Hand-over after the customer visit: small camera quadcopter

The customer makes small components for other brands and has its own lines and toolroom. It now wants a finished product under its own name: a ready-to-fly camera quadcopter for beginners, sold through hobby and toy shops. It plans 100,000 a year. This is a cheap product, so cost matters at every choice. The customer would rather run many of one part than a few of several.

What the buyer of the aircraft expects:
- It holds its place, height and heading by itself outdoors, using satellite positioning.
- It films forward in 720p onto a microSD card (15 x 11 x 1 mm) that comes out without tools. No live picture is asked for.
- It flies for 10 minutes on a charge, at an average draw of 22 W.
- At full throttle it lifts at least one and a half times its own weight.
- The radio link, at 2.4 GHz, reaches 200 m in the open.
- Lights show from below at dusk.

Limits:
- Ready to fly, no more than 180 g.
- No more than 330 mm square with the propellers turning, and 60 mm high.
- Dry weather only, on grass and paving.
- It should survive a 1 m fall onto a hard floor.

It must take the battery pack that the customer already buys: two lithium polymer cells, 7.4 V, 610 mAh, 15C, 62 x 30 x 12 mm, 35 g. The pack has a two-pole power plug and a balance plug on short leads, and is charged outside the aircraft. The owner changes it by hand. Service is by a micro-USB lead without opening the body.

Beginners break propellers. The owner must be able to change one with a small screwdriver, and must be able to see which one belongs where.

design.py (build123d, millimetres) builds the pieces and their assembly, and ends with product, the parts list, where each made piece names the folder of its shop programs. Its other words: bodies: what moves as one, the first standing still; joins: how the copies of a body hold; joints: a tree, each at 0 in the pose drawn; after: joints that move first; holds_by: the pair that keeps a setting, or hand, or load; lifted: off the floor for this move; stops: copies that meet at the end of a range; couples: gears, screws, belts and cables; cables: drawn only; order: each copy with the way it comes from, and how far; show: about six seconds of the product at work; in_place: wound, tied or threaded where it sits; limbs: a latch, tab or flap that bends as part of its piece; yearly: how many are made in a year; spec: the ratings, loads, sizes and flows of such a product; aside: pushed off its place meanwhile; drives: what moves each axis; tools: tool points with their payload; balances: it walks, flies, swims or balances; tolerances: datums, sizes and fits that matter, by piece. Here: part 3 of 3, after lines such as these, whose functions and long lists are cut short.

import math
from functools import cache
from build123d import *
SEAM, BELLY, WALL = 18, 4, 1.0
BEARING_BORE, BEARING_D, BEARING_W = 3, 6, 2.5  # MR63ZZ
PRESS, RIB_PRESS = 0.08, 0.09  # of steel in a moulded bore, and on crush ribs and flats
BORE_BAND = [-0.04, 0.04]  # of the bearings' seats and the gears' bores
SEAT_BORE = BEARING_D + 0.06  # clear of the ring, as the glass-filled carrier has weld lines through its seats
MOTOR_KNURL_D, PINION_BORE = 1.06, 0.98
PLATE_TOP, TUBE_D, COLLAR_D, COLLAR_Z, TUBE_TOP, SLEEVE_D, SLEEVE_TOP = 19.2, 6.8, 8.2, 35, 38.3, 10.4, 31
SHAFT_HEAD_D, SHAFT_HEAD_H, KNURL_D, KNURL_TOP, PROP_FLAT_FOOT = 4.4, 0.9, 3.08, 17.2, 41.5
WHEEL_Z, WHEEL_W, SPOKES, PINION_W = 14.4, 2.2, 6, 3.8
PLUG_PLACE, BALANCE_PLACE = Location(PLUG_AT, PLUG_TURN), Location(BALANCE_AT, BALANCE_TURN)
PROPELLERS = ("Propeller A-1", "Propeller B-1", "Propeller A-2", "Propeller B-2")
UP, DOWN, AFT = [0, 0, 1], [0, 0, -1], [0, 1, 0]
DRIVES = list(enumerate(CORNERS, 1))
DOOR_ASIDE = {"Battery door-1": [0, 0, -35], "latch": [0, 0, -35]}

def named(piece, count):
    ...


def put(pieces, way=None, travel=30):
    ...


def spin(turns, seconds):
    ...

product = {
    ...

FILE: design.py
    "order": [
        *[{"group": f"spindle {k}", "steps": [put(f"Propeller shaft-{k}"), put(f"Gear wheel-{k}", UP, 36)]} for k, _ in DRIVES],
        *[{"group": f"motor {k}", "steps": [put([f"Motor can-{k}", f"Motor shaft-{k}"]), put(f"Pinion-{k}", DOWN, 8)]} for k, _ in DRIVES],
        # The wheel follows the motor, so that it meets the pinion in plain view. The shaft is pressed while the tube is open above,
        # with a hollow anvil down the tube on the lower inner ring. The upper bearing then slips over the shaft and is pressed by its outer ring.
        *[{"group": f"drive {k}", "steps": [
            put(f"Motor carrier-{k}"), put([f"Bearing outer ring-{2 * k - 1}", f"Bearing inner ring-{2 * k - 1}"], DOWN, 8),
            put(f"@motor {k}", UP), put(f"@spindle {k}", DOWN, 36), put([f"Bearing outer ring-{2 * k}", f"Bearing inner ring-{2 * k}"], UP, 12)]} for k, _ in DRIVES],
        {"group": "board", "steps": [put("Main board-1"), put("Shield-1", UP, 8), put("Barometer foam-1", UP, 8), put("Battery partition-1", DOWN, 8),
                                     put(["Foam pad-2", "Foam pad-3"], DOWN, 8), {"put": ["Lead potting-1"], "in_place": "poured"}]},
        {"group": "canopy", "steps": [put("Upper shell-1"), put("GPS unit-1", DOWN), put(named("GPS screw", 2), DOWN), put("GPS foil-1", DOWN)]},
        *[{"group": f"foot {k}", "steps": [put(f"Pod cover-{k}"), put(f"Lamp board-{k}", UP, 12)]} for k, _ in DRIVES],
        put("Lower shell-1"), *[put(f"@foot {k}", DOWN, 12) for k, _ in DRIVES], put(named("Tip screw", 4), DOWN, 15),
        put("Battery door-1", UP), put("Recorder-1", UP), put("Recorder screw-1", DOWN, 10), put("Recorder film-1", UP), put(["Camera-1", "Compass-1"], UP), put("Foam pad-1", UP, 10),
        put("@board", UP), put(named("Board screw", 4), UP, 12),
        # All leads are laid and plugged in while the hull is open.
        *[put(f"@drive {k}", UP) for k, _ in DRIVES], put(named("Carrier screw", 8), UP), put(["Eye trim-1", "Antenna-1"], UP, 10),
        put("@canopy", UP, 40), put([*named("Arm screw", 4), *named("Heel screw", 4)], DOWN, 20), put(named("Dish screw", 8), UP, 20),
        put(list(PROPELLERS), UP, 15), put(named("Propeller screw", 4), UP, 12), put("Memory card-1", [-1, 0, 0], 20),
        {**put("Battery-1", AFT, 85), "aside": DOOR_ASIDE}, {**put("Balance plug-1"), "path": [[-2, 0, 0], [0, 25, 0]], "aside": DOOR_ASIDE},
        # The socket already hangs on the board's lead; it is drawn out, plugged and folded back in
        {"group": "plug", "steps": [put("Power socket-1"), put("Battery plug-1", list(Plane(PLUG_PLACE).x_dir), 10)]}, {**put("@plug", AFT, 15), "aside": DOOR_ASIDE},
    ],
    "tolerances": {"Motor carrier": {"features": [{"at": [0, 0, z + BEARING_W / 2], "d": SEAT_BORE, "size": BORE_BAND} for z in (SEAM, TUBE_TOP - BEARING_W)]},
                   "Gear wheel": {"features": [{"at": [0, 0, WHEEL_Z + WHEEL_W / 2], "d": KNURL_D - PRESS, "size": BORE_BAND}]},
                   "Pinion": {"features": [{"at": [0, 0, WHEEL_Z + WHEEL_W / 2], "d": PINION_BORE, "size": BORE_BAND}]}},
    "show": [{"light": True, "seconds": 0.3}, spin(1, 1.5), spin(4, 2), spin(10, 2.5)],
    "spec": {"grams": 155, "volts": 7.4, "watts": 22, "run_hours": 0.17, "size": [255, 258, 51]},
}
